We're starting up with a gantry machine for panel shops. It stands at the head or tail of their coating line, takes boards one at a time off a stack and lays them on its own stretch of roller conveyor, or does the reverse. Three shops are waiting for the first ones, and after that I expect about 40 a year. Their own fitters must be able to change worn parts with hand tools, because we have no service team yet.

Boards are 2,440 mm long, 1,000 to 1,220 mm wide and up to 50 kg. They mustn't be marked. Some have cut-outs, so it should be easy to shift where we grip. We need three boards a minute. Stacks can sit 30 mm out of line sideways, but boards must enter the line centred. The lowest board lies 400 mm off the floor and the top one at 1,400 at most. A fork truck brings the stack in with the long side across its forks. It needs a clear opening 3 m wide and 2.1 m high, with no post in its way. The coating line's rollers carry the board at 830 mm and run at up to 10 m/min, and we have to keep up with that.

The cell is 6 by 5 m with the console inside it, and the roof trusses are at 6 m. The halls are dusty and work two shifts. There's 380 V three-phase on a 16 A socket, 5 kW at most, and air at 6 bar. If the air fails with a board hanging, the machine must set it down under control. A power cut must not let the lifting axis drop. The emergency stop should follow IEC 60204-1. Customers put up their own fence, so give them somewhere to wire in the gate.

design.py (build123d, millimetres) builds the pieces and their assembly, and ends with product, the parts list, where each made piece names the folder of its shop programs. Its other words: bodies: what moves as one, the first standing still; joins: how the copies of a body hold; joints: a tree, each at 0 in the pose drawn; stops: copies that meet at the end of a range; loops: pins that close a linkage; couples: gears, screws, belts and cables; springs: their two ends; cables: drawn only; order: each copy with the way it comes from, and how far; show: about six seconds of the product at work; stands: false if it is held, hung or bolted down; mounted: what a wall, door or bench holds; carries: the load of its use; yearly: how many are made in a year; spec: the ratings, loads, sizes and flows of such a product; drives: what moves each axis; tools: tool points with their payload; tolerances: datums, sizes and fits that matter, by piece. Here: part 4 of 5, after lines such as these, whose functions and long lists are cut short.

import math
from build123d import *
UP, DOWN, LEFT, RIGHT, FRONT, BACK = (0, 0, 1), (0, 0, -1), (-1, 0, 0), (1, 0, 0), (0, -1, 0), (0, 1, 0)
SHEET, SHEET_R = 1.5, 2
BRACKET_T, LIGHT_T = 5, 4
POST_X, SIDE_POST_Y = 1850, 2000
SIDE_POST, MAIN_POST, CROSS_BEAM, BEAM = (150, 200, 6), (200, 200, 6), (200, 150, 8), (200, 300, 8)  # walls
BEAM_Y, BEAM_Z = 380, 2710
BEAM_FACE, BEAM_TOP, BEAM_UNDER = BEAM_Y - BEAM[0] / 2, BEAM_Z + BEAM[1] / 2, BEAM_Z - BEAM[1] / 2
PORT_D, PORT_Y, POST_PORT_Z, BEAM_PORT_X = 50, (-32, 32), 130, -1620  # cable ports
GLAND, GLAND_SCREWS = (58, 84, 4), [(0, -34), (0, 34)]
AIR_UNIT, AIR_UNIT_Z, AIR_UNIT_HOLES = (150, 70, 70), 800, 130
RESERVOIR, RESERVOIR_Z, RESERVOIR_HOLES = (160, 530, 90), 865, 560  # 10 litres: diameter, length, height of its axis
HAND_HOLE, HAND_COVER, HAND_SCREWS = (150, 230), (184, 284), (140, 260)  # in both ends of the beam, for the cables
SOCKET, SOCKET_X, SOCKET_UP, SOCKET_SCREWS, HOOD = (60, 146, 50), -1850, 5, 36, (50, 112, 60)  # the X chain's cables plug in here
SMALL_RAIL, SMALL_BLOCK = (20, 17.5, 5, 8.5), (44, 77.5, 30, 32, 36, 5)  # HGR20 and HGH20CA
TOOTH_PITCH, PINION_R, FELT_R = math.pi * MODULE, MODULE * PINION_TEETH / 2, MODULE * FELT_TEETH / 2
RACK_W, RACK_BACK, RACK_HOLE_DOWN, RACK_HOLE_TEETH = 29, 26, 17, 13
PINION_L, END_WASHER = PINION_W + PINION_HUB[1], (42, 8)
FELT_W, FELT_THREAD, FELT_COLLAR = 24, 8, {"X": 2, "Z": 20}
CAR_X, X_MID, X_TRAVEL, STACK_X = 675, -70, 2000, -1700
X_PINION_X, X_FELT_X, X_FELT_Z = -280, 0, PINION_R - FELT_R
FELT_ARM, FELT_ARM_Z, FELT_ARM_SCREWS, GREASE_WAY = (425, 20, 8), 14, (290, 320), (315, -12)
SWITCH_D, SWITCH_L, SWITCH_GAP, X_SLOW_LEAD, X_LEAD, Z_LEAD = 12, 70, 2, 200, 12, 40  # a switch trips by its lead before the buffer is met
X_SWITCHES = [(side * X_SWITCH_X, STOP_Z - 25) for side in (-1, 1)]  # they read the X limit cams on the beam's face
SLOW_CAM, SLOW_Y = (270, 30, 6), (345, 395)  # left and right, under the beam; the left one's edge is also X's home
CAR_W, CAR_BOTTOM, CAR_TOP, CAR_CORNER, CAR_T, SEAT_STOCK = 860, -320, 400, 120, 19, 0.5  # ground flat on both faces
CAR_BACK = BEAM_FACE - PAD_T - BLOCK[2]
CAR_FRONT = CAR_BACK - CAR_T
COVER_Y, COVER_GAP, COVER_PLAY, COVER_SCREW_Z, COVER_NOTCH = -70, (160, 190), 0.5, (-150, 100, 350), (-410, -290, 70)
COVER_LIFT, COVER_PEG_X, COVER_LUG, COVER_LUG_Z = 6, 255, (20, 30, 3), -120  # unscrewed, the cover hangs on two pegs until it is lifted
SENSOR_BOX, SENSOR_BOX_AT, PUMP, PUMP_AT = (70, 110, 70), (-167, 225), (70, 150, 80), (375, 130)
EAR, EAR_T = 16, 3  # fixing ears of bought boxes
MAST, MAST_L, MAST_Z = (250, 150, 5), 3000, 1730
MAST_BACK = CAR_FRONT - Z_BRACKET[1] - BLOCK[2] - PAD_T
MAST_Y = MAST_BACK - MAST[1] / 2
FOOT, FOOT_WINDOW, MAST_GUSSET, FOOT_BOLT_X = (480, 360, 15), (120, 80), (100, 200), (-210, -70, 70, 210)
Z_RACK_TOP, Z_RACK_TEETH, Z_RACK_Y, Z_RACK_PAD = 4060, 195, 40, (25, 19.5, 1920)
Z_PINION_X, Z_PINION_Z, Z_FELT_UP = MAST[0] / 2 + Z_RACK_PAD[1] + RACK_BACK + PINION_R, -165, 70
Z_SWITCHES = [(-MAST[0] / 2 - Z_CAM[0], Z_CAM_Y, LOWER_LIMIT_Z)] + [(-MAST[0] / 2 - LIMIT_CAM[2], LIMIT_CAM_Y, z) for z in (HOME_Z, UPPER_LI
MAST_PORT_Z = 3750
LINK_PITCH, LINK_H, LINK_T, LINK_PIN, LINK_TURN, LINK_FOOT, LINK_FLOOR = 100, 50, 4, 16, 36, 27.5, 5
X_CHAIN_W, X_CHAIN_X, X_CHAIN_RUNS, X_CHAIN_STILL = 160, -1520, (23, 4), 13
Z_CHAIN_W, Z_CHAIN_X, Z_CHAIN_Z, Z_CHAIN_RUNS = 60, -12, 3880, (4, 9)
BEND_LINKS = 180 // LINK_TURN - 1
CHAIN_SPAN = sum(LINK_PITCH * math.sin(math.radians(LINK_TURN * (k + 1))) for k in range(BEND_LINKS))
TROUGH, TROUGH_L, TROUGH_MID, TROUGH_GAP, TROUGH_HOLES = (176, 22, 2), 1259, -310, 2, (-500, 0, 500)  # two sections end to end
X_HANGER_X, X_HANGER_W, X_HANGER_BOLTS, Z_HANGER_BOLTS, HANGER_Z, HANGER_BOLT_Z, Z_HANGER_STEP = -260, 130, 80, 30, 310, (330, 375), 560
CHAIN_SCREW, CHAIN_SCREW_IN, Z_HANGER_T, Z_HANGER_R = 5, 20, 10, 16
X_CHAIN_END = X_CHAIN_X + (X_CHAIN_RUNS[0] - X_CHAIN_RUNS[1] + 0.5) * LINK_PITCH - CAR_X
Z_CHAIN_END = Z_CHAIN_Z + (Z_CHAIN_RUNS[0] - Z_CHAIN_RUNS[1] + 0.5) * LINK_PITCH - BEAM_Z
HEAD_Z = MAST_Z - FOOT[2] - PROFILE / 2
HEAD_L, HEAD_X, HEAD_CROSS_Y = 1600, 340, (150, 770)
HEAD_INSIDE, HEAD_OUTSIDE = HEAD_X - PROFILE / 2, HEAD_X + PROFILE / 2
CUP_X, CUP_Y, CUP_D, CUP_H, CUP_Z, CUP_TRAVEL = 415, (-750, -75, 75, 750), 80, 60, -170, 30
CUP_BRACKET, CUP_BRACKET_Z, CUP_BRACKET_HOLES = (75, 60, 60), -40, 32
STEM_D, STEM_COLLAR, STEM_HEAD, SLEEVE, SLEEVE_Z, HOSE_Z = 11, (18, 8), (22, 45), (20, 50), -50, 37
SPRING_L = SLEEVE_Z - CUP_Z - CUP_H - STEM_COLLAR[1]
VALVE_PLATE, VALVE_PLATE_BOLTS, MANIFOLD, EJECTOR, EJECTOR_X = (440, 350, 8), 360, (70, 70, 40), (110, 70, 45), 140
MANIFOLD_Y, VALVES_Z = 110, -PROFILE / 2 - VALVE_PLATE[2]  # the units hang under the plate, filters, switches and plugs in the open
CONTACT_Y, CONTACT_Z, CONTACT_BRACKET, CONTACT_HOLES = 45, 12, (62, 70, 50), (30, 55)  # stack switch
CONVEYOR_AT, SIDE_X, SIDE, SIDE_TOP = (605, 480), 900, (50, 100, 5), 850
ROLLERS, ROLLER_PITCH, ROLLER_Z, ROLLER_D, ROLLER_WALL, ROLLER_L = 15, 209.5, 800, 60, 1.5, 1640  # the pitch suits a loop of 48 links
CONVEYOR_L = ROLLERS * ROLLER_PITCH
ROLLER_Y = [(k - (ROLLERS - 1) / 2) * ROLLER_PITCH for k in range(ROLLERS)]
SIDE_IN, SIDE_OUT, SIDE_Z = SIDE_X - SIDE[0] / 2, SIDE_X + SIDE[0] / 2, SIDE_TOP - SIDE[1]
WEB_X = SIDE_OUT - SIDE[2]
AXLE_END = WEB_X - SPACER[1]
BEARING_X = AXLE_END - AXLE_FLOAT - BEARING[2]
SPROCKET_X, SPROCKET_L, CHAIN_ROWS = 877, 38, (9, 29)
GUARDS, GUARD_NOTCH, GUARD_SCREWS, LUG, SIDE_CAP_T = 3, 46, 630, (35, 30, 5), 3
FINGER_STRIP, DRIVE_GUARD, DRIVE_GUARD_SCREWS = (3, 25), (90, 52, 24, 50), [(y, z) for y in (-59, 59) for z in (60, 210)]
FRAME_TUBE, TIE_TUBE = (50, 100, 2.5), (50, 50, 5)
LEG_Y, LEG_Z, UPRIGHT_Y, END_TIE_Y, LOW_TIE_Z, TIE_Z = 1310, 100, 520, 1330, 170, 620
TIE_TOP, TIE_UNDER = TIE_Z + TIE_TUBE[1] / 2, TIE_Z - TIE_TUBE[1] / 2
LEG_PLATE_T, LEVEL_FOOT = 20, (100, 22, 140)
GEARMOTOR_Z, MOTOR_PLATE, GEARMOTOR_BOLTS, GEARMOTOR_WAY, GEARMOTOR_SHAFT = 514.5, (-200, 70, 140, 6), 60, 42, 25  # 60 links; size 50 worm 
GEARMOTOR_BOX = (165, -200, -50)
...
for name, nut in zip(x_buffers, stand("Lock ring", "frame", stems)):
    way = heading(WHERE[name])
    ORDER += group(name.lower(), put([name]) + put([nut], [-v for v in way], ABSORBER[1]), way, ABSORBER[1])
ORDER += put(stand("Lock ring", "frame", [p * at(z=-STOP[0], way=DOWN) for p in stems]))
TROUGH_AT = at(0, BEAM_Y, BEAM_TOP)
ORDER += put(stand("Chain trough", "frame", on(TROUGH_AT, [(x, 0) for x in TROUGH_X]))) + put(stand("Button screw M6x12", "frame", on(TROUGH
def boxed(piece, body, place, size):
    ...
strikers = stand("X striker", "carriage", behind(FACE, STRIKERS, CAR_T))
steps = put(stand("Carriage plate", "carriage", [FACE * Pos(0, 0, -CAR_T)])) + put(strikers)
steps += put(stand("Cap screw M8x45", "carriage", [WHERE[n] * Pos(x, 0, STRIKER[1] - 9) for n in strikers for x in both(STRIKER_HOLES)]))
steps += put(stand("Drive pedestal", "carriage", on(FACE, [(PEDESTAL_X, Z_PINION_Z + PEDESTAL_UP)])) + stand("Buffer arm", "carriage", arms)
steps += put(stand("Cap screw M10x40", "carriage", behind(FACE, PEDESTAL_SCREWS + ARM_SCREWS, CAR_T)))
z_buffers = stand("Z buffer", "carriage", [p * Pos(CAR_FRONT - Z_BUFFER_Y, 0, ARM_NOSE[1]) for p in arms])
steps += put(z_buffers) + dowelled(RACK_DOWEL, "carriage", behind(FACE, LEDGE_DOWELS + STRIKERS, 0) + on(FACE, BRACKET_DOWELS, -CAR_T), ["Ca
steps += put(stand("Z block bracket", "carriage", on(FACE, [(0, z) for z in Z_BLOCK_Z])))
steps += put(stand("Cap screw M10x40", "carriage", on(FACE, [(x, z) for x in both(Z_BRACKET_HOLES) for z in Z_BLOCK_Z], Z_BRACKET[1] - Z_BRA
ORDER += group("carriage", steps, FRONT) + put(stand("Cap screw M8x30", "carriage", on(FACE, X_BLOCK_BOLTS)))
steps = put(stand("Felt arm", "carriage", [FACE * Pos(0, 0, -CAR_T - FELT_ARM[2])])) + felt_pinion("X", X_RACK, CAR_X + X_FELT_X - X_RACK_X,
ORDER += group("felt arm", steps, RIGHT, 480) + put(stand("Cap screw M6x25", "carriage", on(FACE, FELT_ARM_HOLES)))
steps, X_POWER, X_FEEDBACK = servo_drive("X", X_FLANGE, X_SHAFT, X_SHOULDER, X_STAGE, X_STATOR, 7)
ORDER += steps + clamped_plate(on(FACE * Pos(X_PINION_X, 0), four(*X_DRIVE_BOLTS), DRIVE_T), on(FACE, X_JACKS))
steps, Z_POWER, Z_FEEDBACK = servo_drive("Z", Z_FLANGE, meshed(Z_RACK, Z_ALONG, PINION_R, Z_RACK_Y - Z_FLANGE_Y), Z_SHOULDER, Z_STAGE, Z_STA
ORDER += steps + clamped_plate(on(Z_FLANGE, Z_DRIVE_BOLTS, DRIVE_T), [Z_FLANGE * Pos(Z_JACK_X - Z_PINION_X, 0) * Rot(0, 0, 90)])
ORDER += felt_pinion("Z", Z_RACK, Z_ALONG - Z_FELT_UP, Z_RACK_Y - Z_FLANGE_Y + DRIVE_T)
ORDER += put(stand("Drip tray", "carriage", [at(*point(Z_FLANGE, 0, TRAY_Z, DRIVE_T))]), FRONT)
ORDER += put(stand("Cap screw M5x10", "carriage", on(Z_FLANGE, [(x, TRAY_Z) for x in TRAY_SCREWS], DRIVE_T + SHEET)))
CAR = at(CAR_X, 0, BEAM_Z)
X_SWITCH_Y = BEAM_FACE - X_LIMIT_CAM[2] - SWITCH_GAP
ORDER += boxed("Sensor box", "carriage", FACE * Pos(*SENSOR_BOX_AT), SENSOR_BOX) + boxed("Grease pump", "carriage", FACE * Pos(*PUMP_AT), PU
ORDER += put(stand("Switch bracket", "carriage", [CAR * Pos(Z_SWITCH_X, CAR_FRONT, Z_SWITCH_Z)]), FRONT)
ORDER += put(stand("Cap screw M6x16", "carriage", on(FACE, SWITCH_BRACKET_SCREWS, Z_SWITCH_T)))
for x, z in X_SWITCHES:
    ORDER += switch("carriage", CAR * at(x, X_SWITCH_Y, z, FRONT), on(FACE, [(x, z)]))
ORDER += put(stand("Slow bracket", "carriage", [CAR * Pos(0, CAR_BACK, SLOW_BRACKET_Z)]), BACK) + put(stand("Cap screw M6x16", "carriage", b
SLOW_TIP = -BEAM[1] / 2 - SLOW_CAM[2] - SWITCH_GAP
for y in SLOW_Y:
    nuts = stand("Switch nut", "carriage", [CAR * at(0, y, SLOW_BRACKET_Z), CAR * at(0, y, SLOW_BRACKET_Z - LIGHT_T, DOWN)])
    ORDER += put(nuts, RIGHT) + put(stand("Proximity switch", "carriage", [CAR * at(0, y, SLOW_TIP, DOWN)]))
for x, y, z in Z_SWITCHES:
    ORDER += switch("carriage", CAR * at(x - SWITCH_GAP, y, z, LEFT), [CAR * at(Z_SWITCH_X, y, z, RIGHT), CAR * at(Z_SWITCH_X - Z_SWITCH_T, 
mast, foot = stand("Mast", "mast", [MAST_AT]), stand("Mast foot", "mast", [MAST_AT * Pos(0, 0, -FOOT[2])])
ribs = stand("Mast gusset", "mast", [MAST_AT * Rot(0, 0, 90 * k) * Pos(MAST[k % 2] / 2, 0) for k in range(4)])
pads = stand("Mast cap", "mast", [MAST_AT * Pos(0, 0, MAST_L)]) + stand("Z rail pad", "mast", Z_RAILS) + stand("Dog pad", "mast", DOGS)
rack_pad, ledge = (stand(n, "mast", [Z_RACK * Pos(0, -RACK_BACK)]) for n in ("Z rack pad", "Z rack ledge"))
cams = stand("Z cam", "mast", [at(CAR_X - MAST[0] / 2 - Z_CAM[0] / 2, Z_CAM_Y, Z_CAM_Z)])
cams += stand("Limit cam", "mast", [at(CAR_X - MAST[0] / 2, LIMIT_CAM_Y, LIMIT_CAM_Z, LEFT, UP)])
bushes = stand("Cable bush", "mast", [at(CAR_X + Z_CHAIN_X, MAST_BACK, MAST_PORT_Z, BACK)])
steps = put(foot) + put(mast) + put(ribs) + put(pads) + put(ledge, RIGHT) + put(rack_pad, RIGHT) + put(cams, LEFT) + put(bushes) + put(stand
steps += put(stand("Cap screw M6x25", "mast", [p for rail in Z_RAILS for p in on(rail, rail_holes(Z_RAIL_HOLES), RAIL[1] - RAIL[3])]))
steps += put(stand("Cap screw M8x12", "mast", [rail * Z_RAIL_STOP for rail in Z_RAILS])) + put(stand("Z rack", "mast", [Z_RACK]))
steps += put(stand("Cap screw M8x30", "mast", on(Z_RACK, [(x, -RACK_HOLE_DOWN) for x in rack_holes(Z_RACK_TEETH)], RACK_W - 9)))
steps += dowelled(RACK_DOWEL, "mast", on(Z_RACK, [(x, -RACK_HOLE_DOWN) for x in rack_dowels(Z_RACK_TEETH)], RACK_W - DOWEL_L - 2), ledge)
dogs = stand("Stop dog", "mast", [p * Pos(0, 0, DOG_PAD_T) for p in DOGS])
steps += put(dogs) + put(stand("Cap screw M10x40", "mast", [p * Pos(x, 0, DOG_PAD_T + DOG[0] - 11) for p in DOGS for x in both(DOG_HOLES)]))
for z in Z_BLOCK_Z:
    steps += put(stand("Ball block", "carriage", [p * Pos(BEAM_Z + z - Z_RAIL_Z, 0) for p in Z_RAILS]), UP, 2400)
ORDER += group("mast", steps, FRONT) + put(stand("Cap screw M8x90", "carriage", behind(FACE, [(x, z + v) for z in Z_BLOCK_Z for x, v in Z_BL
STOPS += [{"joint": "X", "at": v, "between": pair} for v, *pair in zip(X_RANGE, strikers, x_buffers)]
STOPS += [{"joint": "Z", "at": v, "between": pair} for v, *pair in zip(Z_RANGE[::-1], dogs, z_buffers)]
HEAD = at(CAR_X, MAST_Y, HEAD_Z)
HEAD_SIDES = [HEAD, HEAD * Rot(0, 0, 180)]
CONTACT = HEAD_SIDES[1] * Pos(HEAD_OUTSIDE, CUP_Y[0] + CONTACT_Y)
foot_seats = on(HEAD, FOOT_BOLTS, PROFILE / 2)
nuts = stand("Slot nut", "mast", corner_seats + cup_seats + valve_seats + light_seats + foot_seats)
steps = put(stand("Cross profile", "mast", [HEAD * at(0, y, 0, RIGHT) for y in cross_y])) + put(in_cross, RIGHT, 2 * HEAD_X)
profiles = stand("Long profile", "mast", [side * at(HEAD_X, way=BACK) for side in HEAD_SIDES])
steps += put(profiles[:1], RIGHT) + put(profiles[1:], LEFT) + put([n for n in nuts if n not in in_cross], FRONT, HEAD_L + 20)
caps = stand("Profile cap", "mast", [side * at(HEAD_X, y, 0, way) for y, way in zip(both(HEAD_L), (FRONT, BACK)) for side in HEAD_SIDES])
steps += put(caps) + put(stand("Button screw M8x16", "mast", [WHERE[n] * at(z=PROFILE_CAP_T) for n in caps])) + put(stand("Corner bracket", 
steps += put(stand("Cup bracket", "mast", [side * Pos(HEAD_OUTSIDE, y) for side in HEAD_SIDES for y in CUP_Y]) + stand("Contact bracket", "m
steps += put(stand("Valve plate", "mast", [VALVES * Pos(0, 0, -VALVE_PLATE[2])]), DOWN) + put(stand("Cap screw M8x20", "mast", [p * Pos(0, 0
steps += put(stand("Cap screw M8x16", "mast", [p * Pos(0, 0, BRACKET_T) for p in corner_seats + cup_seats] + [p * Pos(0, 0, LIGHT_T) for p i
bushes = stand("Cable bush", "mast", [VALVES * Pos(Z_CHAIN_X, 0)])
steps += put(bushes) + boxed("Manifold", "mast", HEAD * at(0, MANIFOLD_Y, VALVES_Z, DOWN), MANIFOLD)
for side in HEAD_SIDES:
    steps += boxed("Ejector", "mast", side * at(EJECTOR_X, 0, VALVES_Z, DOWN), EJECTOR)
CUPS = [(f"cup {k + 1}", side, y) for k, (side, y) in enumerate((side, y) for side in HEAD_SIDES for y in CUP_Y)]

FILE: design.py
for name, side, y in CUPS:
    axis = side * Pos(CUP_X, y)
    sleeve, stem = stand("Stem sleeve", "mast", [axis * at(z=SLEEVE_Z)]), stand("Cup stem", name, [axis * at(z=CUP_Z + CUP_H)])
    spring = stand("Stem spring", "mast", [axis * at(z=SLEEVE_Z - SPRING_L)])
    lower, upper = stand("Sleeve nut", "mast", [axis * at(z=CUP_BRACKET_Z, way=DOWN), axis * at(z=CUP_BRACKET_Z + BRACKET_T)])
    steps += group(f"{name} plunger", put(sleeve + stem + spring) + put([upper], DOWN), travel=120) + put([lower])
    steps += put(stand("Suction cup", name, [axis * at(z=CUP_Z)]), DOWN)
    joint(name, "slide", "mast", axis, range=[0, CUP_TRAVEL])
    STOPS += [{"joint": name, "at": v, "between": stem + sleeve} for v in (0, CUP_TRAVEL)]
    SPRINGS.append({"copy": spring[0], "from": ["mast", point(axis, 0, 0, SLEEVE_Z)], "to": [name, point(axis, 0, 0, SLEEVE_Z - SPRING_L)]})
eye = CONTACT * at(CUP_X - HEAD_OUTSIDE, 0, CONTACT_Z, BACK)
CONTACT_TIP = STEM_HEAD[0] / 2 + SWITCH_GAP - CONTACT_Y
steps += put(stand("Switch nut", "mast", [eye * FLIP, eye * Pos(0, 0, LIGHT_T)]), UP) + put(stand("Proximity switch", "mast", [eye * Pos(0, 0, CONTACT_TIP)]))
ORDER += group("suction head", steps, DOWN, 200) + put(stand("Cap screw M8x25", "mast", [p * Pos(0, 0, FOOT[2]) for p in foot_seats]))


# ---- Drag chains, link by link
def link_headings(runs, travel=0):
    """Each link's angle once the chain's far end has moved by travel."""
    return [min(max(LINK_TURN * (k + 1 - runs[0] - travel / (2 * LINK_PITCH)), 0), 180) for k in range(sum(runs) + BEND_LINKS)]


def drag_chain(axis, root, start, runs, still, width, screws):
    angles, places, bodies, link, spot = link_headings(runs), [], [], [], start
    for k, angle in enumerate(angles):
        last = k == len(angles) - 1
        places.append(spot * Rot(0, -angle, 0))
        spot = places[-1] * Pos(LINK_PITCH, 0) * Rot(0, angle, 0)
        bodies.append(root if k < still else "carriage" if last else f"{axis} link {k}")
        before, link = link, stand(f"{axis} chain {'end' if last or not k else 'link'}", bodies[-1], places[-1:])
        ORDER.append({"put": link, "in_place": "opened"})
        if last:
            LOOPS.append({"between": bodies[-2:], "at": point(places[-1]), "axis": heading(start, FRONT)})
        elif k >= still:
            bent = angle - angles[k - 1]
            joint(bodies[-1], "hinge", bodies[-2], places[-1], FRONT, range=[-2 - bent, LINK_TURN + 2 - bent], limp=k > still)
        else:
            join("linked", link, before)  # hinged like the rest, but they never leave their bed
    for place, body, screw in zip((places[0], places[-1]), (root, "carriage"), screws):
        ORDER.extend(put(stand(screw, body, on(place, chain_screws(width), LINK_FLOOR - LINK_FOOT))))
    return list(zip(bodies, places))


hangers = stand("X chain hanger", "carriage", [CAR * Pos(X_HANGER_X, CAR_BACK, HANGER_Z)]) + stand("Z chain hanger", "carriage", [CAR * Pos(Z_CHAIN_X, CAR_BACK, HANGER_Z)])
ORDER += put(hangers, BACK) + put(stand("Cap screw M8x16", "carriage", behind(FACE, HANGER_SCREWS[:4], CAR_T + BRACKET_T)) + stand("Cap screw M8x20", "carriage", behind(FACE, HANGER_SCREWS[4:], CAR_T + Z_HANGER_T)))
X_CHAIN = drag_chain("X", "frame", TROUGH_AT * Pos(X_CHAIN_X, 0, TROUGH[2] + LINK_FOOT), X_CHAIN_RUNS, X_CHAIN_STILL, X_CHAIN_W, ("Cap screw M5x16", "Cap screw M5x10"))
Z_CHAIN = drag_chain("Z", "mast", at(CAR_X + Z_CHAIN_X, MAST_BACK + LINK_FOOT, Z_CHAIN_Z, BACK, UP), Z_CHAIN_RUNS, 1, Z_CHAIN_W, ("Cap screw M5x10", "Cap screw M5x10"))
ORDER += put(stand("Hand hole cover", "frame", HAND_HOLES)) + put(stand("Button screw M6x12", "frame", [p for hole in HAND_HOLES for p in on(hole, four(*HAND_SCREWS), SHEET)]))

# ---- Cover; its corner seams are TIG welded and ground flush
COVER = CAR * Pos(0, COVER_Y)
front, sides = stand("Cover front", "carriage", [COVER]), stand("Cover left", "carriage", [COVER]) + stand("Cover right", "carriage", [COVER])
join("weld", sides, front)
lugs = stand("Cover lug", "carriage", on(FACE, [(x, COVER_LUG_Z) for x in both(CAR_W - COVER_LUG[0])]))
join("weld", lugs, sides)
ORDER += put(stand("Cap screw M5x10", "carriage", [CAR * at(x, CAR_BACK - CAR_T / 2, CAR_TOP) for x in both(2 * COVER_PEG_X)]))
ORDER += [{"group": "cover", "steps": put(front) + put(sides, BACK) + put(lugs, BACK)}, {"put": ["@cover"], "path": [[0, 0, COVER_LIFT], [0, -400, 0]]}]
ORDER += put(stand("Button screw M6x12", "carriage", [CAR * at(side * (CAR_W / 2 + SHEET), CAR_BACK - CAR_T / 2, z, (side, 0, 0)) for side in (-1, 1) for z in COVER_SCREW_Z]))

# ---- Conveyor frame
LINE = at(*CONVEYOR_AT)
LINE_SIDES = [LINE * Rot(0, 0, 180), LINE]

GEARMOTOR = LINE * Pos(MOTOR_PLATE[3] - SIDE_IN, ROLLER_Y[-1], GEARMOTOR_Z)
LEGS = four(2 * SIDE_X, 2 * LEG_Y)
legs, soles = stand("Leg", "frame", on(LINE, LEGS, LEG_Z)), stand("Leg plate", "frame", on(LINE, LEGS, LEG_Z - LEG_PLATE_T))
side_ties = stand("Side tie", "frame", [LINE * at(x, FRAME_TUBE[1] / 2 - LEG_Y, LOW_TIE_Z, BACK) for x in both(2 * SIDE_X)])
end_ties = stand("End tie", "frame", [LINE * at(-SIDE_IN, y, LOW_TIE_Z, RIGHT, FRONT) for y in both(2 * END_TIE_Y)])
uprights = stand("Upright", "frame", on(LINE, four(2 * SIDE_X, 2 * UPRIGHT_Y), LOW_TIE_Z + FRAME_TUBE[1] / 2))
upper_ties = stand("Upper tie", "frame", [LINE * Pos(0, y, TIE_Z) for y in both(2 * END_TIE_Y)])
rail_ties = stand("Rail tie", "frame", [LINE * Pos(0, y, TIE_Z) for y in both(2 * UPRIGHT_Y)])
bridge = stand("Bridge", "frame", [LINE * at(0, TIE_TUBE[0] / 2 - UPRIGHT_Y, TIE_Z, BACK)])
members = [n for piece, side in zip(("Drive side member", "Idle side member"), LINE_SIDES) for n in stand(piece, "frame", [side * at(SIDE_OUT, 0, SIDE_Z, BACK, LEFT)])]
GUARD_Y = row(GUARDS, CONVEYOR_L / GUARDS)
lugs = stand("Guard lug", "frame", [side * Pos(WEB_X - LUG[0] / 2, y + v, SIDE_TOP - LUG[2]) for y in GUARD_Y for v in both(GUARD_SCREWS) for side in LINE_SIDES])
caps = stand("Member cap", "frame", [side * at(SIDE_X, y, ROLLER_Z, way) for y, way in zip(both(CONVEYOR_L), (FRONT, BACK)) for side in LINE_SIDES])
strips = stand("Finger strip", "frame", [side * Pos(SIDE_IN, 0, SIDE_Z) for side in LINE_SIDES])
pivot = stand("Pivot post", "frame", [LINE * Pos(0, LEVER_Y, TIE_TOP)])
shelf = stand("Cylinder plate", "frame", [LINE * Pos(CYLINDER_MID, CYLINDER_PLATE_Y, TIE_UNDER - CYLINDER_PLATE[2])])
plate = stand("Gearmotor plate", "frame", [GEARMOTOR * at(-MOTOR_PLATE[3], way=RIGHT)])
arm = stand("Eye arm", "frame", [LINE * Pos(EYE_X, EYE_ARM_Y, TIE_TOP)])
tray, riser = stand("Cross tray", "frame", [LINE * at(0, WAY_Y, WAY_Z, across=FRONT)]), stand("Riser duct", "frame", [LINE * at(SIDE_OUT, WAY_Y, RISER_Z, RIGHT)])
branches = stand("Rear tray", "frame", on(LINE, [(EYE_X, WAY_Y), (MOTOR_WAY_X, WAY_Y)], WAY_Z)) + stand("Front tray", "frame", [LINE * Pos(EYE_X, WAY_Y, WAY_Z)])
for copies, onto in ((soles, legs), (legs, sorted(side_ties * 2)), (uprights, sorted(side_ties * 2)), (legs, end_ties), (legs, upper_ties), (uprights, rail_ties), (rail_ties + pivot, bridge),
                     (legs + uprights, sorted(members * 2)), (lugs + caps + strips, members), (shelf, rail_ties[:1]), (plate, legs[1:2]),
                     (arm + branches[2:], rail_ties[1:]), (uprights[1::2] + branches, tray), (branches[:2], upper_ties[1:]), (uprights[3:] + side_ties[1:], riser)):
    join("weld", copies, onto)
steps = put(legs) + put(soles, DOWN) + put(side_ties + end_ties, DOWN, 200) + put(uprights) + put(upper_ties + rail_ties, UP, 200) + put(bridge, UP)
steps += put(pivot + plate + arm + riser) + put(shelf, DOWN) + put(tray, DOWN) + put(branches, DOWN) + put(members, UP) + put(lugs + caps + strips)
stack, LINE_LUG = earthed("frame", LINE * at(SIDE_OUT, LINE_EARTH_Y, LOW_TIE_Z, RIGHT, FRONT), side_ties[1:])
steps += in_turn(stack)
steps += put(stand("Nut M16", "frame", behind(LINE, LEGS, LEG_PLATE_T - LEG_Z)))
feet = stand("Levelling foot", "frame", on(LINE, LEGS))
steps += put(feet, DOWN)

# ---- Centring gear
rails = [LINE * Pos(x, y, TIE_TOP) for x in SMALL_RAIL_X for y in both(2 * UPRIGHT_Y)]
steps += put(stand("Centring rail", "frame", rails))
steps += put(stand("Cap screw M5x16", "frame", [p for rail in rails for p in on(rail, rail_holes(SMALL_RAIL_HOLES), SMALL_RAIL[1] - SMALL_RAIL[3])]))
LEVER = LINE * Pos(0, LEVER_Y, TIE_TOP + PIVOT_POST_L)
steps += bushed("Centring lever", "lever", LEVER * Rot(0, 0, LEVER_ANGLE), [LEVER]) + put(stand("Shoulder screw", "frame", [LEVER]))
joint("lever", "hinge", "frame", LEVER * Pos(0, 0, LEVER_T / 2))
for side, name, hand in ((-1, "centring", "left"), (1, "right bar", "right")):
    bar, inward = LINE * Pos(side * GUIDE_X, 0), (-side, 0, 0)
    joint(name, "slide", "frame", bar * at(z=BAR_Z), inward, range=[0, GUIDE_STROKE])
    runners = [bar * Pos(0, y, TIE_TOP) for y in both(2 * UPRIGHT_Y)]
    steps += put(stand("Centring block", name, runners), inward, 350) + put(stand("Guide bar", name, [bar * at(z=BAR_Z)]))
    steps += put(stand("Cap screw M5x20", name, [p for r in runners for p in on(r, four(*BAR_SCREWS), BAR_TOP - TIE_TOP)]))
    pin = bar * Pos(0, LEVER_Y + side * LEVER_SIDE, BAR_TOP)
    far = pin * Pos(-side * TIE_ROD_L, 0)
    steps += bushed("Centring link", f"{hand} link", pin * Pos(-side * TIE_ROD_L / 2, 0), [pin, far])
    steps += put(stand("Shoulder screw", name, [pin]) + stand("Shoulder screw", "lever", [far]))
    joint(f"{hand} link", "hinge", name, pin * at(z=LEVER_T / 2))
    LOOPS.append({"between": [f"{hand} link", "lever"], "at": point(far, 0, 0, LEVER_T / 2), "axis": UP})
    pins = [bar * Pos(0, y, BAR_TOP) for y in GUIDE_Y]
    rollers = []
    for k, p in enumerate(pins):
        rollers += stand("Guide roller", f"{hand} guide {k + 1}", [p * at(z=GUIDE_SHOULDER)])
        joint(f"{hand} guide {k + 1}", "hinge", name, p * at(z=GUIDE_SHOULDER + GUIDE_ROLLER[1] / 2))
    steps += put(stand("Guide pin", name, pins)) + put(rollers) + put(stand("Guide cap", name, [p * at(z=GUIDE_PIN_TOP) for p in pins]))
    steps += put(stand("Button screw M6x12", name, [p * at(z=GUIDE_PIN_TOP + GUIDE_CAP[1]) for p in pins]))
PUSH = LINE * at(BAR[0] / 2 - GUIDE_X, CYLINDER_Y, CYLINDER_Z, RIGHT)
NOSE, SHELF = LINE * Pos(CYLINDER_X, CYLINDER_Y, CYLINDER_Z), LINE * Pos(CYLINDER_MID, CYLINDER_Y, TIE_UNDER)
cylinder = stand("Cylinder", "frame", [NOSE]) + stand("Piston rod", "centring", [NOSE * at(way=LEFT)])
coupler = stand("Rod coupler", "centring", [PUSH * at(z=PUSH_ARM[1])])
nuts = stand("Rod nut", "centring", [PUSH * at(z=PUSH_ARM[1] + COUPLER[1]), PUSH * FLIP])
ends = [NOSE * Rot(0, 0, 180), NOSE * Pos(CYLINDER[1], 0)]
mounts = stand("Cylinder foot", "frame", ends)
mounted = put(cylinder, UP) + put(mounts[:1], LEFT) + put(mounts[1:], RIGHT) + put(stand("Cap screw M6x16", "frame", [end * p for end in ends for p in FOOT_END_SCREWS]))
steps += group("cylinder", mounted + put(nuts[:1], LEFT) + put(coupler, LEFT) + put(stand("Push arm", "centring", [PUSH]), LEFT) + put(nuts[1:], LEFT), DOWN, 200)
steps += put(stand("Cap screw M6x10", "frame", [end * p for end in ends for p in FOOT_TOP_SCREWS]))
steps += put(stand("Cap screw M6x16", "centring", on(PUSH, [(y, BAR_Z + BAR[1] / 2 - CYLINDER_Z) for y in both(PUSH_ARM_HOLES)], PUSH_ARM[1])))
steps += boxed("Centring valve", "frame", SHELF, VALVE)
STOPS += [{"joint": "centring", "at": v, "between": cylinder[::-1]} for v in (0, GUIDE_STROKE)]
EYE_Z = (TIE_TOP, TIE_TOP + EYE_ARM[2], TIE_TOP)
for y, z in zip(EYE_Y, EYE_Z):
    steps += boxed("Photo eye", "frame", LINE * at(EYE_X, y, z, UP, BACK), EYE)

# ---- Gearmotor, rollers and chains
OUTPUT = LINE * at(-SPROCKET_X, ROLLER_Y[-1], GEARMOTOR_Z, LEFT)
gearmotor = stand("Gearmotor", "frame", [GEARMOTOR]) + stand("Gearmotor shaft", "conveyor", [GEARMOTOR * at(way=LEFT)])
driver, driving = stand("Drive sprocket", "conveyor", [OUTPUT]), "conveyor"
joint("conveyor", "hinge", "frame", GEARMOTOR, LEFT)
steps += put(gearmotor, RIGHT) + put(stand("Bolt M8x16", "frame", on(GEARMOTOR * at(way=LEFT), four(GEARMOTOR_BOLTS, GEARMOTOR_BOLTS), MOTOR_PLATE[3]))) + put(driver)
steps += put(stand("End washer", "conveyor", [OUTPUT * at(z=SPROCKET_L)])) + put(stand("Sunk screw M8x25", "conveyor", [OUTPUT * at(z=SPROCKET_L + END_WASHER[1])]))
chains = []
for k, y in enumerate(ROLLER_Y[::-1]):
    name, ends = f"roller {k + 1}", [LINE * at(0, y, ROLLER_Z, way) for way in (LEFT, RIGHT)]
    seats = [p * at(z=BEARING_X) for p in ends]
    tube, hubs = stand("Roller tube", name, ends[:1]), stand("Roller hub", name, [p * at(z=ROLLER_L / 2) for p in ends])
    wheel, axle = stand("Twin sprocket", name, [ends[0] * at(z=SPROCKET_X)]), stand("Roller axle", "frame", ends[:1])
    outer, inner = stand("Bearing outer", name, seats), stand("Bearing inner", "frame", seats)
    spacers = stand("Axle spacer", "frame", [p * at(z=AXLE_END) for p in ends])
    join("weld", hubs, tube)  # TIG all round, before the bearings go in
    join("weld", wheel, hubs)  # TIG at the sprocket's inner end, 28 from the bearing's seat
    join("press", outer, hubs)
    joint(name, "hinge", "frame", ends[0])
    steps += group(name, put(tube) + put(hubs) + put(wheel) + put(outer + inner) + put(axle, travel=2 * WEB_X)) + put(spacers, UP)
    x = -SPROCKET_X - CHAIN_ROWS[1 - k % 2]
    if k:
        chains += stand("Chain loop", "frame", [LINE * at(x, y + ROLLER_PITCH / 2, ROLLER_Z, RIGHT)])
    else:
        chains += stand("Drive chain", "frame", [LINE * at(x, y, (ROLLER_Z + GEARMOTOR_Z) / 2, RIGHT, UP)])
    COUPLES.append({"follows": name, "drive": driving, "between": wheel + driver, "belt": chains[-1]})
    driver, driving = wheel, name
steps += put(stand("Bolt M8x20", "frame", [side * at(SIDE_OUT, y, ROLLER_Z, RIGHT) for side in LINE_SIDES for y in ROLLER_Y])) + [{"put": chains, "in_place": "opened"}]
steps += put(stand("Chain guard", "frame", [side * Pos(SIDE_IN, y, SIDE_TOP) for side in LINE_SIDES for y in GUARD_Y]))
steps += put(stand("Button screw M5x8", "frame", [WHERE[n] * at(z=LUG[2] + SHEET) for n in lugs]))
GUARD_AT = GEARMOTOR * at(-MOTOR_PLATE[3], way=LEFT)
steps += put(stand("Drive guard", "frame", [GUARD_AT])) + put(stand("Button screw M5x8", "frame", on(GUARD_AT, [(y, -z) for y, z in DRIVE_GUARD_SCREWS], SHEET)))
ORDER += group("conveyor", steps, FRONT, 4500)

# ---- Console; the shell's seams are TIG welded
CONSOLE = at(*CONSOLE_AT)
PANEL_AT, DOOR_AT = CONSOLE * at(PANEL_X, 0, PANEL_Z, RIGHT), CONSOLE * at(CONSOLE_D + DOOR_GAP, 0, DOOR_Z, RIGHT)


def through_door(copies):
    """Steps for what comes in by the door and then goes on along its own axis."""
    middle = Vector(point(CONSOLE, CONSOLE_D / 2, 0, DOOR_Z))
    return [{"put": [n], "path": [[55 * v for v in heading(WHERE[n])], list(middle - Vector(point(WHERE[n], 0, 0, 55))), [CONSOLE_D, 0, 0]]} for n in copies]


hood, front = stand("Console hood", "frame", [CONSOLE]), stand("Console front", "frame", [CONSOLE])
sides = stand("Console side", "frame", [CONSOLE * Pos(0, SHEET - CONSOLE_W / 2)]) + stand("Console fan side", "frame", [CONSOLE * Pos(0, CONSOLE_W / 2)])
toes = stand("Console foot", "frame", [CONSOLE * Pos(CONSOLE_D / 2 + x, y) * Rot(0, 0, a) for (x, y), a in zip(four(CONSOLE_D - 2 * CONSOLE_FOOT_IN, CONSOLE_W - 2 * CONSOLE_FOOT_IN), (0, 270, 90, 180))])
spacers = stand("Panel spacer", "frame", on(PANEL_AT, four(*PANEL_SCREWS), SHEET - PANEL_X))
join("weld", front + sides, hood)
join("weld", sides + toes, front)
anchor_pads = stand("Anchor pad", "frame", [WHERE[n] * Pos(CONSOLE_FOOT[2] + ANCHOR_PAD[0] / 2, CONSOLE_FOOT[2] + ANCHOR_PAD[1] / 2) for n in toes])
join("weld", anchor_pads, toes)
DOOR_STOP_PLACE = CONSOLE * at(CONSOLE_D, *DOOR_STOP_AT, RIGHT)
nuts = stand("Clinch nut", "frame", behind(DOOR_STOP_PLACE, [(0, 0)], SHEET))
join("press", nuts, front)
steps = put(hood) + put(front, DOWN) + put(sides[:1], FRONT) + put(sides[1:], BACK) + put(toes, DOWN) + put(anchor_pads, DOWN) + put(nuts)
entries = glands(("Line", "X", "Z"), on(CONSOLE, CONSOLE_PORTS, CONSOLE_Z + SHEET))
HINGES = [CONSOLE * Pos(CONSOLE_D + HINGE_OUT, HINGE_Y, z) for z in HINGE_Z]
steps += put(spacers, RIGHT, CONSOLE_D + 50) + put(stand("Button screw M6x12", "frame", behind(PANEL_AT, four(*PANEL_SCREWS), PANEL_X)))
stack, SHELL_LUG = earthed("frame", CONSOLE * at(SHELL_EARTH[0], SHEET - CONSOLE_W / 2, SHELL_EARTH[1], BACK), sides[:1])
steps += through_door(stack + entries) + put(stand("Cap screw M5x12", "frame", [p for n in entries for p in behind(WHERE[n], GLAND_SCREWS, SHEET)]))
steps += through_door(stand("Nut M5", "frame", [p for n in entries for p in on(WHERE[n], GLAND_SCREWS, GLAND[2])])) + put(stand("Hinge base", "frame", HINGES), RIGHT)
steps += put(stand("Button screw M4x8", "frame", [p * at(-HINGE_OUT - SHEET, 0, z, LEFT) for p in HINGES for z in HINGE_SCREWS[0]]))
FAN_PLACE, OUTLET = CONSOLE * at(FAN_AT[0], CONSOLE_W / 2 - SHEET, FAN_AT[1], FRONT), CONSOLE * at(0, *OUTLET_AT, LEFT)
steps += through_door(stand("Fan", "frame", [FAN_PLACE])) + put(stand("Air filter", "frame", behind(FAN_PLACE, [(0, 0)], SHEET) + [OUTLET]))
steps += put(stand("Cap screw M4x50", "frame", behind(FAN_PLACE, four(FAN_HOLES, FAN_HOLES), SHEET + EAR_T)) + stand("Cap screw M4x12", "frame", on(OUTLET, four(FAN_HOLES, FAN_HOLES), EAR_T)))
steps += through_door(stand("Nut M4", "frame", on(FAN_PLACE, four(FAN_HOLES, FAN_HOLES), FAN[1]) + behind(OUTLET, four(FAN_HOLES, FAN_HOLES), SHEET)))
CAGE, CAGE_GLAND = CONSOLE * at(0, *RESISTOR_AT, LEFT), CONSOLE * at(0, *RESISTOR_GLAND_AT, LEFT)
steps += put(stand("Braking resistor", "frame", [CAGE]) + stand("Resistor gland", "frame", [CAGE_GLAND])) + put(stand("Cap screw M5x12", "frame", on(CAGE, ears(RESISTOR), EAR_T)))
steps += through_door(stand("Nut M5", "frame", behind(CAGE, ears(RESISTOR), SHEET)) + stand("Gland nut", "frame", behind(CAGE_GLAND, [(0, 0)], SHEET)))
INLET_PLACE = CONSOLE * at(0, *INLET_AT, LEFT)
steps += put(stand("Mains inlet", "frame", [INLET_PLACE])) + put(stand("Cap screw M5x16", "frame", on(INLET_PLACE, four(INLET_HOLES, INLET_HOLES), INLET[1])))
steps += through_door(stand("Nut M5", "frame", behind(INLET_PLACE, four(INLET_HOLES, INLET_HOLES), SHEET)))
SCREEN_AT, LAMP = CONSOLE * DESK * Pos(SCREEN_DOWN, 0), CONSOLE * Pos(*LAMP_AT, CONSOLE_TOP)
screen = stand("Touch screen", "frame", [SCREEN_AT]) + stand("Display", "frame", [SCREEN_AT * at(z=SCREEN[2] - 1)])
devices = stand("Push button", "frame", on(CONSOLE * DESK, [(BUTTON_DOWN, y) for y in BUTTON_Y])) + stand("Stop button", "frame", on(CONSOLE * DESK, [(BUTTON_DOWN, STOP_BUTTON_Y)]))
devices += stand("Lamp stand", "frame", [LAMP]) + stand("Isolator", "frame", [CONSOLE * at(0, *ISOLATOR_AT, LEFT)])
join("glue", screen[1:], screen)
steps += put(screen + devices + stand("Lamp lens", "frame", [LAMP * at(z=LAMP_STAND)]))
steps += through_door(stand("Ring nut", "frame", [WHERE[n] * at(z=-SHEET, way=DOWN) for n in devices]) + stand("Button screw M4x8", "frame", behind(SCREEN_AT, four(*SCREEN_SCREWS), SHEET)))
panel = put(stand("Mounting panel", "frame", [PANEL_AT * at(z=-PANEL[2])]))
rails = stand("DIN rail", "frame", on(PANEL_AT, [(y, ROW_Z[k] - PANEL_Z) for y, k in DIN_RAILS]))
nuts = stand("Clinch nut", "frame", behind(PANEL_AT, GEAR_SCREWS + DIN_RAIL_SCREWS, PANEL[2]))
join("press", nuts, ["Mounting panel-1"])
stack, PANEL_LUG = earthed("frame", PANEL_AT * Pos(*EARTH_AT), ["Mounting panel-1"])
panel += put(nuts) + in_turn(stack) + put(rails) + put(stand("Button screw M5x8", "frame", on(PANEL_AT, DIN_RAIL_SCREWS, 1)))
GEAR = {}
for name, (size, spots) in (SCREWED_GEAR | CLIPPED_GEAR).items():
    for number, (y, k) in enumerate(spots, 1):
        place = PANEL_AT * Pos(y, ROW_Z[k] - PANEL_Z)
        GEAR[f"{name}-{number}"] = (y, k, size[1] / 2)
        if name in SCREWED_GEAR:
            panel += boxed(name, "frame", place, size)
        else:
            unit = stand(name, "frame", [place * at(z=DIN_RAIL[2])])
            join("snap", unit, [min(zip(rails, DIN_RAILS), key=lambda r: (r[1][1] != k, abs(r[1][0] - y)))[0]])
            panel += put(unit)
steps += group("switchgear", panel, RIGHT, 600) + put(stand("Cap screw M6x16", "frame", on(PANEL_AT, four(*PANEL_SCREWS))))
LOCK_AT = DOOR_AT * Pos(LOCK_Y, LOCK_Z - DOOR_Z, DOOR[2])
TONGUE = LOCK_AT * at(z=-LATCH_DEPTH, way=DOWN)
lock, tongue = stand("Lock case", "door", [LOCK_AT]) + stand("Lock handle", "lock", [LOCK_AT]), stand("Lock tongue", "lock", [TONGUE])
door = put(stand("Door", "door", [DOOR_AT])) + put(stand("Hinge leaf", "door", HINGES), FRONT)
door += put(stand("Button screw M4x8", "door", [p * at(-2, HINGE_REACH + SHEET, z, BACK) for p in HINGES for z in HINGE_SCREWS[1]])) + put(lock)
door += put(stand("Ring nut", "door", [LOCK_AT * at(z=-SHEET, way=DOWN)])) + put(tongue) + put(stand("Button screw M5x8", "lock", [TONGUE * at(z=3)]))
stack, DOOR_LUG = earthed("door", CONSOLE * at(CONSOLE_D + DOOR_GAP + DOOR[2] - SHEET, *DOOR_EARTH, LEFT), ["Door-1"])
seal = stand("Door seal", "door", [DOOR_AT])
join("glue", seal, ["Door-1"])
door += in_turn(stack) + put(seal, LEFT)
joint("door", "hinge", "frame", HINGES[0], DOWN, range=[0, 180], after={"lock": 90}, lifts_off=True, holds_by=tongue + front)
joint("lock", "hinge", "door", LOCK_AT, range=[0, 90], holds_by=lock)  # by the lock's own detent
steps += [{"group": "door", "steps": door}, {"put": ["@door"], "path": [[0, 0, 20], [0, -14, 0], [200, 0, 0]]}]
steps += put(stand("Door stop", "frame", [DOOR_STOP_PLACE])) + put(stand("Cap screw M5x25", "frame", [DOOR_STOP_PLACE * at(z=DOOR_STOP[1])]))
ORDER += group("console", steps, RIGHT)

duct = stand("Floor duct", "frame", [at(DUCT_X, DUCT_Y[0])]) + stand("Line duct", "frame", [at(DUCT_SIDE + WAY_W / 2, DUCT_Y[1])])
duct += [n for piece, y in (("Post duct", BEAM_Y), ("Cross duct", LINE_DUCT_Y)) for n in stand(piece, "frame", [at(DUCT_SIDE + WAY_NOTCH, y, across=BACK)])]
ORDER += in_turn(duct)


# ======================================================================== Cables and hoses
def run(body, corners, r, base=Location()):
    """A cable's points and directions along straights with round bends."""
    spots = [Vector(point(base, *c)) for c in corners]
    spots = spots[:1] + [b for a, b in zip(spots, spots[1:]) if (b - a).length > 0.01]
    ways = [(b - a).normalized() for a, b in zip(spots, spots[1:])]
    marks = [(spots[0], ways[0])]
    for spot, a, b in zip(spots[1:], ways, ways[1:]):
        if (reach := r * math.tan(math.radians(a.get_angle(b)) / 2)) > 0.5:
            marks += [(spot - a * reach, a), (spot + b * reach, b)]
    return [[body, [round(v, 2) for v in p], [round(v, 4) for v in w]] for p, w in marks + [(spots[-1], ways[-1])]]


def in_chain(links, lane, way=RIGHT):
    return [[body, point(place, LINK_PITCH / 2, lane, 0), heading(place, way)] for body, place in links]


def cable(d, colour, *stretches):
    CABLES.append({"d": d, "finish": f"{colour} rubber", "through": [mark for stretch in stretches for mark in stretch]})


def terminal(unit, end, x, shift=0):
    """A point on the top (1) or bottom (-1) of a piece of switchgear."""
    y, k, half = GEAR[unit]
    return (x, y + shift, ROW_Z[k] + end * half)


def out_of_console(unit, x, shift, z):
    start = terminal(unit, -1, x, shift)
    return [point(CONSOLE, *c) for c in (start, (x, start[1], LOOM_Z), (x, CONSOLE_PORT_Y, LOOM_Z), (x, CONSOLE_PORT_Y, z))]


def to_socket(k, lead):
    """Lane k: up the main post and along the beam to the socket behind the left hand hole."""
    y, lying, mouth = BEAM_Y + LANES[k], BEAM_UNDER + BEAM[2] + 8, SOCKET_AT.position.Z + SOCKET[2] / 2
    return run("frame", lead + [(POST_X, y, POST_PORT_Z), (POST_X, y, lying + 60), (POST_X - 150, y, lying + 60), (POST_X - 350, y, lying), (SOCKET_X + 250, y, lying),
                                (SOCKET_X + 100, y, mouth), (SOCKET_X + SOCKET[0] / 2, y, mouth)], CABLE_R)


def to_carriage(k, down_y, rest, r=CABLE_R):
    """Lane k: from the plug through the X chain and down into the cover."""
    y, plug = BEAM_Y + LANES[k], SOCKET_AT.position.Z + SOCKET[2] + HOOD[2]
    low, high = X_CHAIN[0][1].position.Z, X_CHAIN[-1][1].position.Z - BEAM_Z
    fixed = [(SOCKET_X, y, plug), (SOCKET_X, y, plug + 75), (BEAM_PORT_X, y, plug + 75), (BEAM_PORT_X, y, low), (X_CHAIN_X, y, low)]
    moving = [(X_CHAIN_END - 20, y, high), (DROP_X[k], y, high), (DROP_X[k], down_y, high), *rest]
    return run("frame", fixed, CABLE_R) + in_chain(X_CHAIN, LANES[k]) + run("carriage", moving, r, CAR)


def to_post(x, y):
    """Along the floor duct, over the conveyor's cables and out of the post's duct."""
    return [(x, BEAM_Y - 280, 7), (x, BEAM_Y - 180, 20), (x, y, 20), (POST_DUCT_END - 15, y, 20)]


def from_console(k, unit, shift=0):
    lead = out_of_console(unit, GANTRY_PORT_X + LANES[k], shift, 7)
    y = BEAM_Y + LANES[k]
    return lead + to_post(lead[-1][0], y) + [(POST_DUCT_END - 130, y, POST_PORT_Z)]


def to_head(lane):
    """Through the Z chain, into the mast and down to the manifold."""
    x, y, under = CAR_X + Z_CHAIN_X + lane, MAST_BACK + LINK_FOOT, HEAD_Z + VALVES_Z - 32
    inside = [(x, y, Z_CHAIN_Z), (x, y, MAST_PORT_Z + LINK_FOOT), (x, MAST_Y, MAST_PORT_Z - MAST[1] / 2), (x, MAST_Y, under), (x, MAST_Y + MANIFOLD_Y - MANIFOLD[1] / 2, under)]
    return in_chain(Z_CHAIN[::-1], lane, LEFT) + run("mast", inside, CABLE_R)


def to_z_chain(lane, z):
    x, y, over = Z_CHAIN_X + lane, MAST_BACK + LINK_FOOT + CHAIN_SPAN, Z_HANGER_STEP + 10
    return [(x, RISER_Y, z), (x, RISER_Y, over), (x, y, over), (x, y, Z_CHAIN_END - LINK_PITCH / 2)]


x_power, x_feedback, z_power, z_feedback = ((x - CAR_X, y, z - BEAM_Z) for x, y, z in (X_POWER, X_FEEDBACK, Z_POWER, Z_FEEDBACK))
BOX_X, (BOX_UNDER, BOX_TOP) = SENSOR_BOX_AT[0], (SENSOR_BOX_AT[1] + v for v in both(SENSOR_BOX[1]))
BOX_RIGHT, AIR_X = BOX_X + SENSOR_BOX[0] / 2, POST_X + MAIN_POST[0] / 2 + 55
for k, lead in enumerate((("X servo drive-1", 20), ("Terminal block-1", 15), ("X servo drive-1", 0), ("Z servo drive-1", 0), ("Z servo drive-1", 0))):
    cable(LANE_D[k], "black", to_socket(k, from_console(k, *lead)))
cable(LANE_D[0], "black", to_carriage(0, x_feedback[1], [(DROP_X[0], x_feedback[1], CAR_TOP + 32), (*x_feedback[:2], x_feedback[2] + 15), x_feedback]))
cable(LANE_D[1], "black", to_carriage(1, 150, [(DROP_X[1], 150, CROSSING_Z), (BOX_X - 18, 150, CROSSING_Z), (BOX_X - 18, 150, BOX_TOP)]))
cable(LANE_D[2], "black", to_carriage(2, x_power[1], [x_power]))
for k, plug in ((3, z_feedback), (4, z_power)):
    cable(LANE_D[k], "black", to_carriage(k, plug[1], [(DROP_X[k], plug[1], CROSSING_Z), (*plug[:2], CROSSING_Z), plug]))
AIR_END, (tank_x, tank_y, _), tank_out = AIR_UNIT[0] / 2 - 20, point(RESERVOIR_AT, RESERVOIR[0] / 2, 0, RESERVOIR[2]), RESERVOIR_Z - 190
cable(LANE_D[5], "blue", run("frame", [(AIR_X, BEAM_Y + AIR_END, AIR_UNIT_Z + 15), (AIR_X, tank_y, AIR_UNIT_Z + 15), (tank_x, tank_y, AIR_UNIT_Z + 15)], CABLE_R))
cable(LANE_D[5], "blue", to_socket(5, [(tank_x, tank_y, tank_out), (AIR_X, tank_y, tank_out), (AIR_X, BEAM_Y + LANES[5], tank_out), (AIR_X, BEAM_Y + LANES[5], POST_PORT_Z)]))
cable(LANE_D[5], "blue", to_carriage(5, RISER_Y, [(DROP_X[5], RISER_Y, CROSSING_Z), *to_z_chain(Z_LANES[0], CROSSING_Z)]), to_head(Z_LANES[0]))
cable(Z_LANE_D[1], "black", run("carriage", [(BOX_X + 15, RISER_Y, BOX_TOP), (BOX_X + 15, RISER_Y, CROSSING_Z - 16), *to_z_chain(Z_LANES[1], CROSSING_Z - 16)], 30, CAR), to_head(Z_LANES[1]))

# Switches, pump and grease lines on the carriage
flat_y, tail = CAR_FRONT - 5, X_SWITCH_Y - SWITCH_L
(left, z), (right, _), y = *X_SWITCHES, 143
cable(4, "grey", run("carriage", [(left, tail, z), (left, y, z), (left, y, -150), (BOX_RIGHT - 10, y, -150), (BOX_RIGHT - 10, y, BOX_UNDER)], LEAD_R, CAR))
cable(4, "grey", run("carriage", [(right, tail, z), (right, y, z), (right, y, 32), (right, flat_y, 32), (BOX_RIGHT + 18, flat_y, 32), (BOX_RIGHT + 18, flat_y, 180), (BOX_RIGHT, flat_y, 180)], LEAD_R, CAR))
for k, (x, y, z) in enumerate(Z_SWITCHES):
    tail, port = x - SWITCH_GAP - SWITCH_L, (BOX_X - 28 + 8 * k, LEAD_Y - 12 * k)
    cable(4, "grey", run("carriage", [(tail, y, z), (tail - 40, y, z), (tail - 40, port[1], z), (*port, z), (*port, BOX_UNDER)], LEAD_R, CAR))
for k, y in enumerate(SLOW_Y):
    tail, x, z, port = SLOW_TIP - SWITCH_L, -38 - 8 * k, -165 + 8 * k, BOX_X + 6 + 8 * k
    cable(4, "grey", run("carriage", [(0, y, tail), (0, y, tail - 20), (x, y, tail - 20), (x, CAR_BACK + 30, tail - 20), (x, CAR_BACK + 30, z), (x, LEAD_Y + 10, z), (port, LEAD_Y + 10, z),
                                      (port, LEAD_Y + 10, BOX_UNDER)], LEAD_R, CAR))
pump_x, pump_under = PUMP_AT[0], PUMP_AT[1] - PUMP[1] / 2
felt_x, felt_z = Z_PINION_X + FELT_R - PINION_R, Z_PINION_Z + Z_FELT_UP
cable(4, "grey", run("carriage", [(pump_x - PUMP[0] / 2, flat_y, 195), (BOX_RIGHT, flat_y, 195)], LEAD_R, CAR))
cable(4, "white", run("carriage", [(pump_x - 15, 150, pump_under), (pump_x - 15, 150, 0), (pump_x - 15, -5, 0), (pump_x - 15, -5, felt_z), (felt_x, -5, felt_z), (felt_x, Z_RACK_Y - RACK_W, felt_z)], LEAD_R, CAR))
x, z = GREASE_WAY
on_arm, head = CAR_BACK + FELT_ARM[2] + 3, CAR_BACK + FELT_ARM[2] + FELT_COLLAR["X"] + FELT_W + 2.5
cable(4, "white", run("carriage", [(pump_x + 15, 160, pump_under), (pump_x + 15, 160, z), (x, 160, z), (x, on_arm, z), (x - 90, on_arm, FELT_ARM_Z), (X_FELT_X + 110, on_arm, FELT_ARM_Z),
                                   (X_FELT_X + 50, head, X_FELT_Z), (X_FELT_X + 8.5, head, X_FELT_Z)], LEAD_R, CAR))

# Air, vacuum and signals on the head. Each ejector feeds the two corner cups of its side and the middle pair of the other: a triangle round the panel's middle, which holds it alone
PORT_Z, RISE_X = VALVES_Z - 25, FOOT[0] / 2 + 30
for hand in (-1, 1):
    for d, colour, x, y in ((8, "blue", EJECTOR_X - 40, MANIFOLD_Y - 20), (5, "grey", EJECTOR_X + 40, MANIFOLD_Y + 15)):
        cable(d, colour, run("mast", [(hand * MANIFOLD[0] / 2, y, PORT_Z), (hand * x, y, PORT_Z), (hand * x, EJECTOR[1] / 2, PORT_Z)], HOSE_R, HEAD))
for name, side, y in CUPS:
    stem = (CUP_X - STEM_HEAD[0] / 2, y, HOSE_Z)
    if abs(y) == CUP_Y[-1]:
        port = 20 * y / CUP_Y[-1]
        rise = [(EJECTOR_X + EJECTOR[0] / 2, port, PORT_Z), (RISE_X, port, PORT_Z), (RISE_X, port, HOSE_Z), (HEAD_X, port, HOSE_Z), (HEAD_X, 0.7 * y, HOSE_Z)]
        cable(8, "black", run("mast", rise, HOSE_R, side), run(name, [(HEAD_X, 0.93 * y, HOSE_Z), (HEAD_X, y, HOSE_Z), stem], HOSE_R, side))
    else:
        hand = heading(side, RIGHT)[0]
        end, low, over = hand * y, PORT_Z + 6 * hand, HOSE_Z + 14
        start, lane = (hand * (40 - EJECTOR_X), end) if end < 0 else (hand * (15 - EJECTOR_X), -end - 20)
        rise = [(start, -EJECTOR[1] / 2, low), (start, lane, low), (hand * RISE_X, lane, low),
                (hand * RISE_X, lane, over), (hand * RISE_X, end, over), (hand * (HEAD_X - 10), end, over)]
        cable(8, "black", run("mast", rise, HOSE_R, HEAD), run(name, [(HEAD_X + 55, y, HOSE_Z), stem], HOSE_R, side))
tail, z = CUP_Y[0] + CONTACT_Y + CONTACT_TIP + SWITCH_L, VALVES_Z - 10
cable(4, "black", run("mast", [(CUP_X, tail, CONTACT_Z), (CUP_X, tail + 50, CONTACT_Z), (CUP_X, tail + 50, 46), (HEAD_X + 20, tail + 50, 46), (HEAD_X + 20, -MANIFOLD_Y, 46), (RISE_X, -MANIFOLD_Y, 46),
                               (RISE_X, -MANIFOLD_Y, z), (MANIFOLD[0] / 2, -MANIFOLD_Y, z)], LEAD_R, HEAD_SIDES[1]))


def to_conveyor(d, colour, lead, x, rest):
    """Through the floor ducts, up the riser, along the cross tray and into the branch at x; a height of None lies in the tray."""
    y, lying = WAY_Y + lead[-1][0] - DUCT_SIDE - WAY_W / 2, WAY_Z + SHEET + d / 2 + 0.5
    over = [(SIDE_OUT + 15, y, d / 2), (SIDE_OUT + 15, y, lying), (x, y, lying), *((u, v, z or lying) for u, v, z in rest)]
    cable(d, colour, run("frame", lead + [(lead[-1][0], CONVEYOR_AT[1] + y, d / 2)] + [point(LINE, *c) for c in over], 3.5 * d))


def line_lead(k, unit="Terminal block-1", shift=15):
    return out_of_console(unit, LINE_PORT_X + LINE_LANES[k], shift, LINE_LANE_D[k] / 2)


for k, x, y, z, off in zip((2, 5, 4), (EYE_X, EYE_X + 6, EYE_X), EYE_Y, EYE_Z, (120, 80, -80)):
    lens = z + EYE[2] / 2
    to_conveyor(LINE_LANE_D[k], "grey", line_lead(k), x, [(x, y + off, None), (x, y + off, lens), (x, y + math.copysign(EYE[0] / 2, off), lens)])
x, y, z = (a - b for a, b in zip(point(GEARMOTOR, GEARMOTOR_BOX[0] + 35, GEARMOTOR_BOX[1] + 20, GEARMOTOR_BOX[2]), point(LINE)))
to_conveyor(LINE_LANE_D[3], "black", line_lead(3, "Inverter-1", -20), MOTOR_WAY_X, [(MOTOR_WAY_X, END_TIE_Y + 40, None), (MOTOR_WAY_X, END_TIE_Y + 40, z), (MOTOR_WAY_X, y, z), (x, y, z)])
EDGE_LANE, VALVE_SIDE = POST_DUCT_W / 2 - 14, CYLINDER_Y + VALVE[1] / 2
air = [(AIR_X - 20, BEAM_Y + v, z) for v, z in ((AIR_END, AIR_UNIT_Z), (120, AIR_UNIT_Z), (120, 110))] + [(x, BEAM_Y + EDGE_LANE, 4) for x in (POST_DUCT_END - 50, DUCT_SIDE + 18)]
for d, colour, lead, x in ((LINE_LANE_D[1], "grey", line_lead(1), CYLINDER_MID + 20), (8, "blue", air, CYLINDER_MID - 15)):
    to_conveyor(d, colour, lead, x, [(x, VALVE_SIDE + 130, None), (x, VALVE_SIDE + 50, TIE_Z), (x, VALVE_SIDE, TIE_Z)])
lead, x, y = line_lead(0), AIR_X - 40, BEAM_Y - AIR_END - 25
cable(LINE_LANE_D[0], "grey", run("frame", lead + [(lead[-1][0], BEAM_Y - EDGE_LANE, 2), (POST_DUCT_END - 50, BEAM_Y - EDGE_LANE, 2), (x, y, 110), (x, y, AIR_UNIT_Z + 25), (x, y + 25, AIR_UNIT_Z + 25)], LEAD_R))
for side in (-1, 1):
    x, z = side * (CYLINDER[1] / 2 - CYLINDER_COVER + 8), CYLINDER_Z - TIE_UNDER
    cable(6, "blue", run("frame", [(side * VALVE[0] / 2, 0, 20), (x, 0, 20), (x, 60, 20), (x, 60, z), (x, CYLINDER[0] / 2, z)], 21, SHELF))

WIRES = [[("X servo drive-1", -25, "Contactor-2", 0, 7), ("Z servo drive-1", 30, "Contactor-2", -8, 7), ("Inverter-1", -20, "Contactor-2", 10, 6), ("Z servo drive-1", 10, "Brake relay-2", 0, 3),
          ("X servo drive-1", 25, "Brake relay-2", 0, 3), ("Z servo drive-1", 0, "PLC-1", -50, 4), ("X servo drive-1", 20, "PLC-1", 0, 4), ("Inverter-1", -20, "PLC-1", 45, 4), ("Terminal block-1", 0, "PLC-1", 55, 6), ("Terminal block-1", -20, "Gate relay-1", 0, 4),
          ("Terminal block-1", -40, "Safety relay-1", 15, 5), ("Z servo drive-1", -20, "Safety relay-1", -15, 4), ("X servo drive-1", 0, "Safety relay-1", -5, 4), ("Inverter-1", 0, "Safety relay-1", 5, 4)],
         [("Contactor-1", 0, "Mains filter-1", -20, 7), ("Contactor-1", -8, "Contactor-2", 8, 7), ("Mains filter-1", 15, "Breaker-1", 0, 7), ("Power supply-1", 0, "Breaker-2", 0, 5), ("Contactor-1", 12, "Safety relay-1", -5, 3),
          ("Contactor-2", 15, "Safety relay-1", -5, 3), ("Brake relay-1", 0, "Safety relay-1", 5, 3), ("Brake relay-2", 0, "Safety relay-1", 15, 3), ("Brake relay-1", -3, "Brake relay-2", 3, 3),
          ("Brake relay-1", 0, "Power supply-1", 10, 3), ("PLC-1", 55, "Power supply-1", -20, 4), ("PLC-1", -60, "Safety relay-1", 15, 3), ("Safety relay-1", 5, "Power supply-1", -10, 3),
          ("PLC-1", 58, "Gate relay-1", 0, 3)]]
for k, wires in enumerate(WIRES):
    x, z = PANEL_X + 10, (ROW_Z[k] + ROW_Z[k + 1]) / 2
    for a, a_shift, b, b_shift, d in wires:
        p, q = (terminal(unit, 1 if GEAR[unit][1] == k else -1, x + d / 2, shift) for unit, shift in ((a, a_shift), (b, b_shift)))
        cable(d, "black" if d > 4 else "blue", run("frame", [p, (*p[:2], z), (*q[:2], z), q], 3.5 * d, CONSOLE))
        x += d + 1
for lane, unit in zip(RESISTOR_LEADS, ("Z servo drive-1", "X servo drive-1")):
    y, z, end = RESISTOR_GLAND_AT[0] + lane, RESISTOR_GLAND_AT[1], terminal(unit, -1, 90 + lane, -20)
    cable(5, "black", run("frame", [(-45, y, RESISTOR_AT[1] - RESISTOR[1] / 2), (-45, y, z), (end[0], y, z), (*end[:2], z), end], 18, CONSOLE))


def panel_lead(d, back, end):
    """From the back of a device on the hood down to the top of a unit."""
    start, turn = ([a - b for a, b in zip(point(back, 0, 0, v), point(CONSOLE))] for v in (0, -45))
    cable(d, "black", run("frame", [start, turn, (*end[:2], PANEL_Z + PANEL[1] / 2), end], 3.5 * d, CONSOLE))

backs = {n: WHERE[n] * at(z=-DEVICE_L) for n in devices}
for k, back in enumerate([backs["Push button-1"], SCREEN_AT * at(z=-35), backs["Push button-2"], backs["Lamp stand-1"]]):
    panel_lead(5, back, terminal("PLC-1", 1, PANEL_X + 81, 22 * k - 50))
for button, shift in (("Stop button-1", -10), ("Push button-3", 10)):
    panel_lead(5, backs[button], terminal("Safety relay-1", 1, PANEL_X + 100, shift))
start, hub = terminal("Power supply-1", -1, PANEL_X + 100), CONSOLE_W / 2 - SHEET - FAN[1]
cable(4, "black", run("frame", [start, (*start[:2], PANEL_Z), (FAN_AT[0], hub - 30, PANEL_Z), (FAN_AT[0], hub - 30, FAN_AT[1]), (FAN_AT[0], hub, FAN_AT[1])], LEAD_R, CONSOLE))
for unit in ("Breaker-1", "Breaker-2"):
    panel_lead(8, backs["Isolator-1"], terminal(unit, 1, PANEL_X + 50))
cable(10, "black", run("frame", [(DEVICE_L, *INLET_AT), (140, *INLET_AT), (140, *ISOLATOR_AT), (DEVICE_L, *ISOLATOR_AT)], 35, CONSOLE))
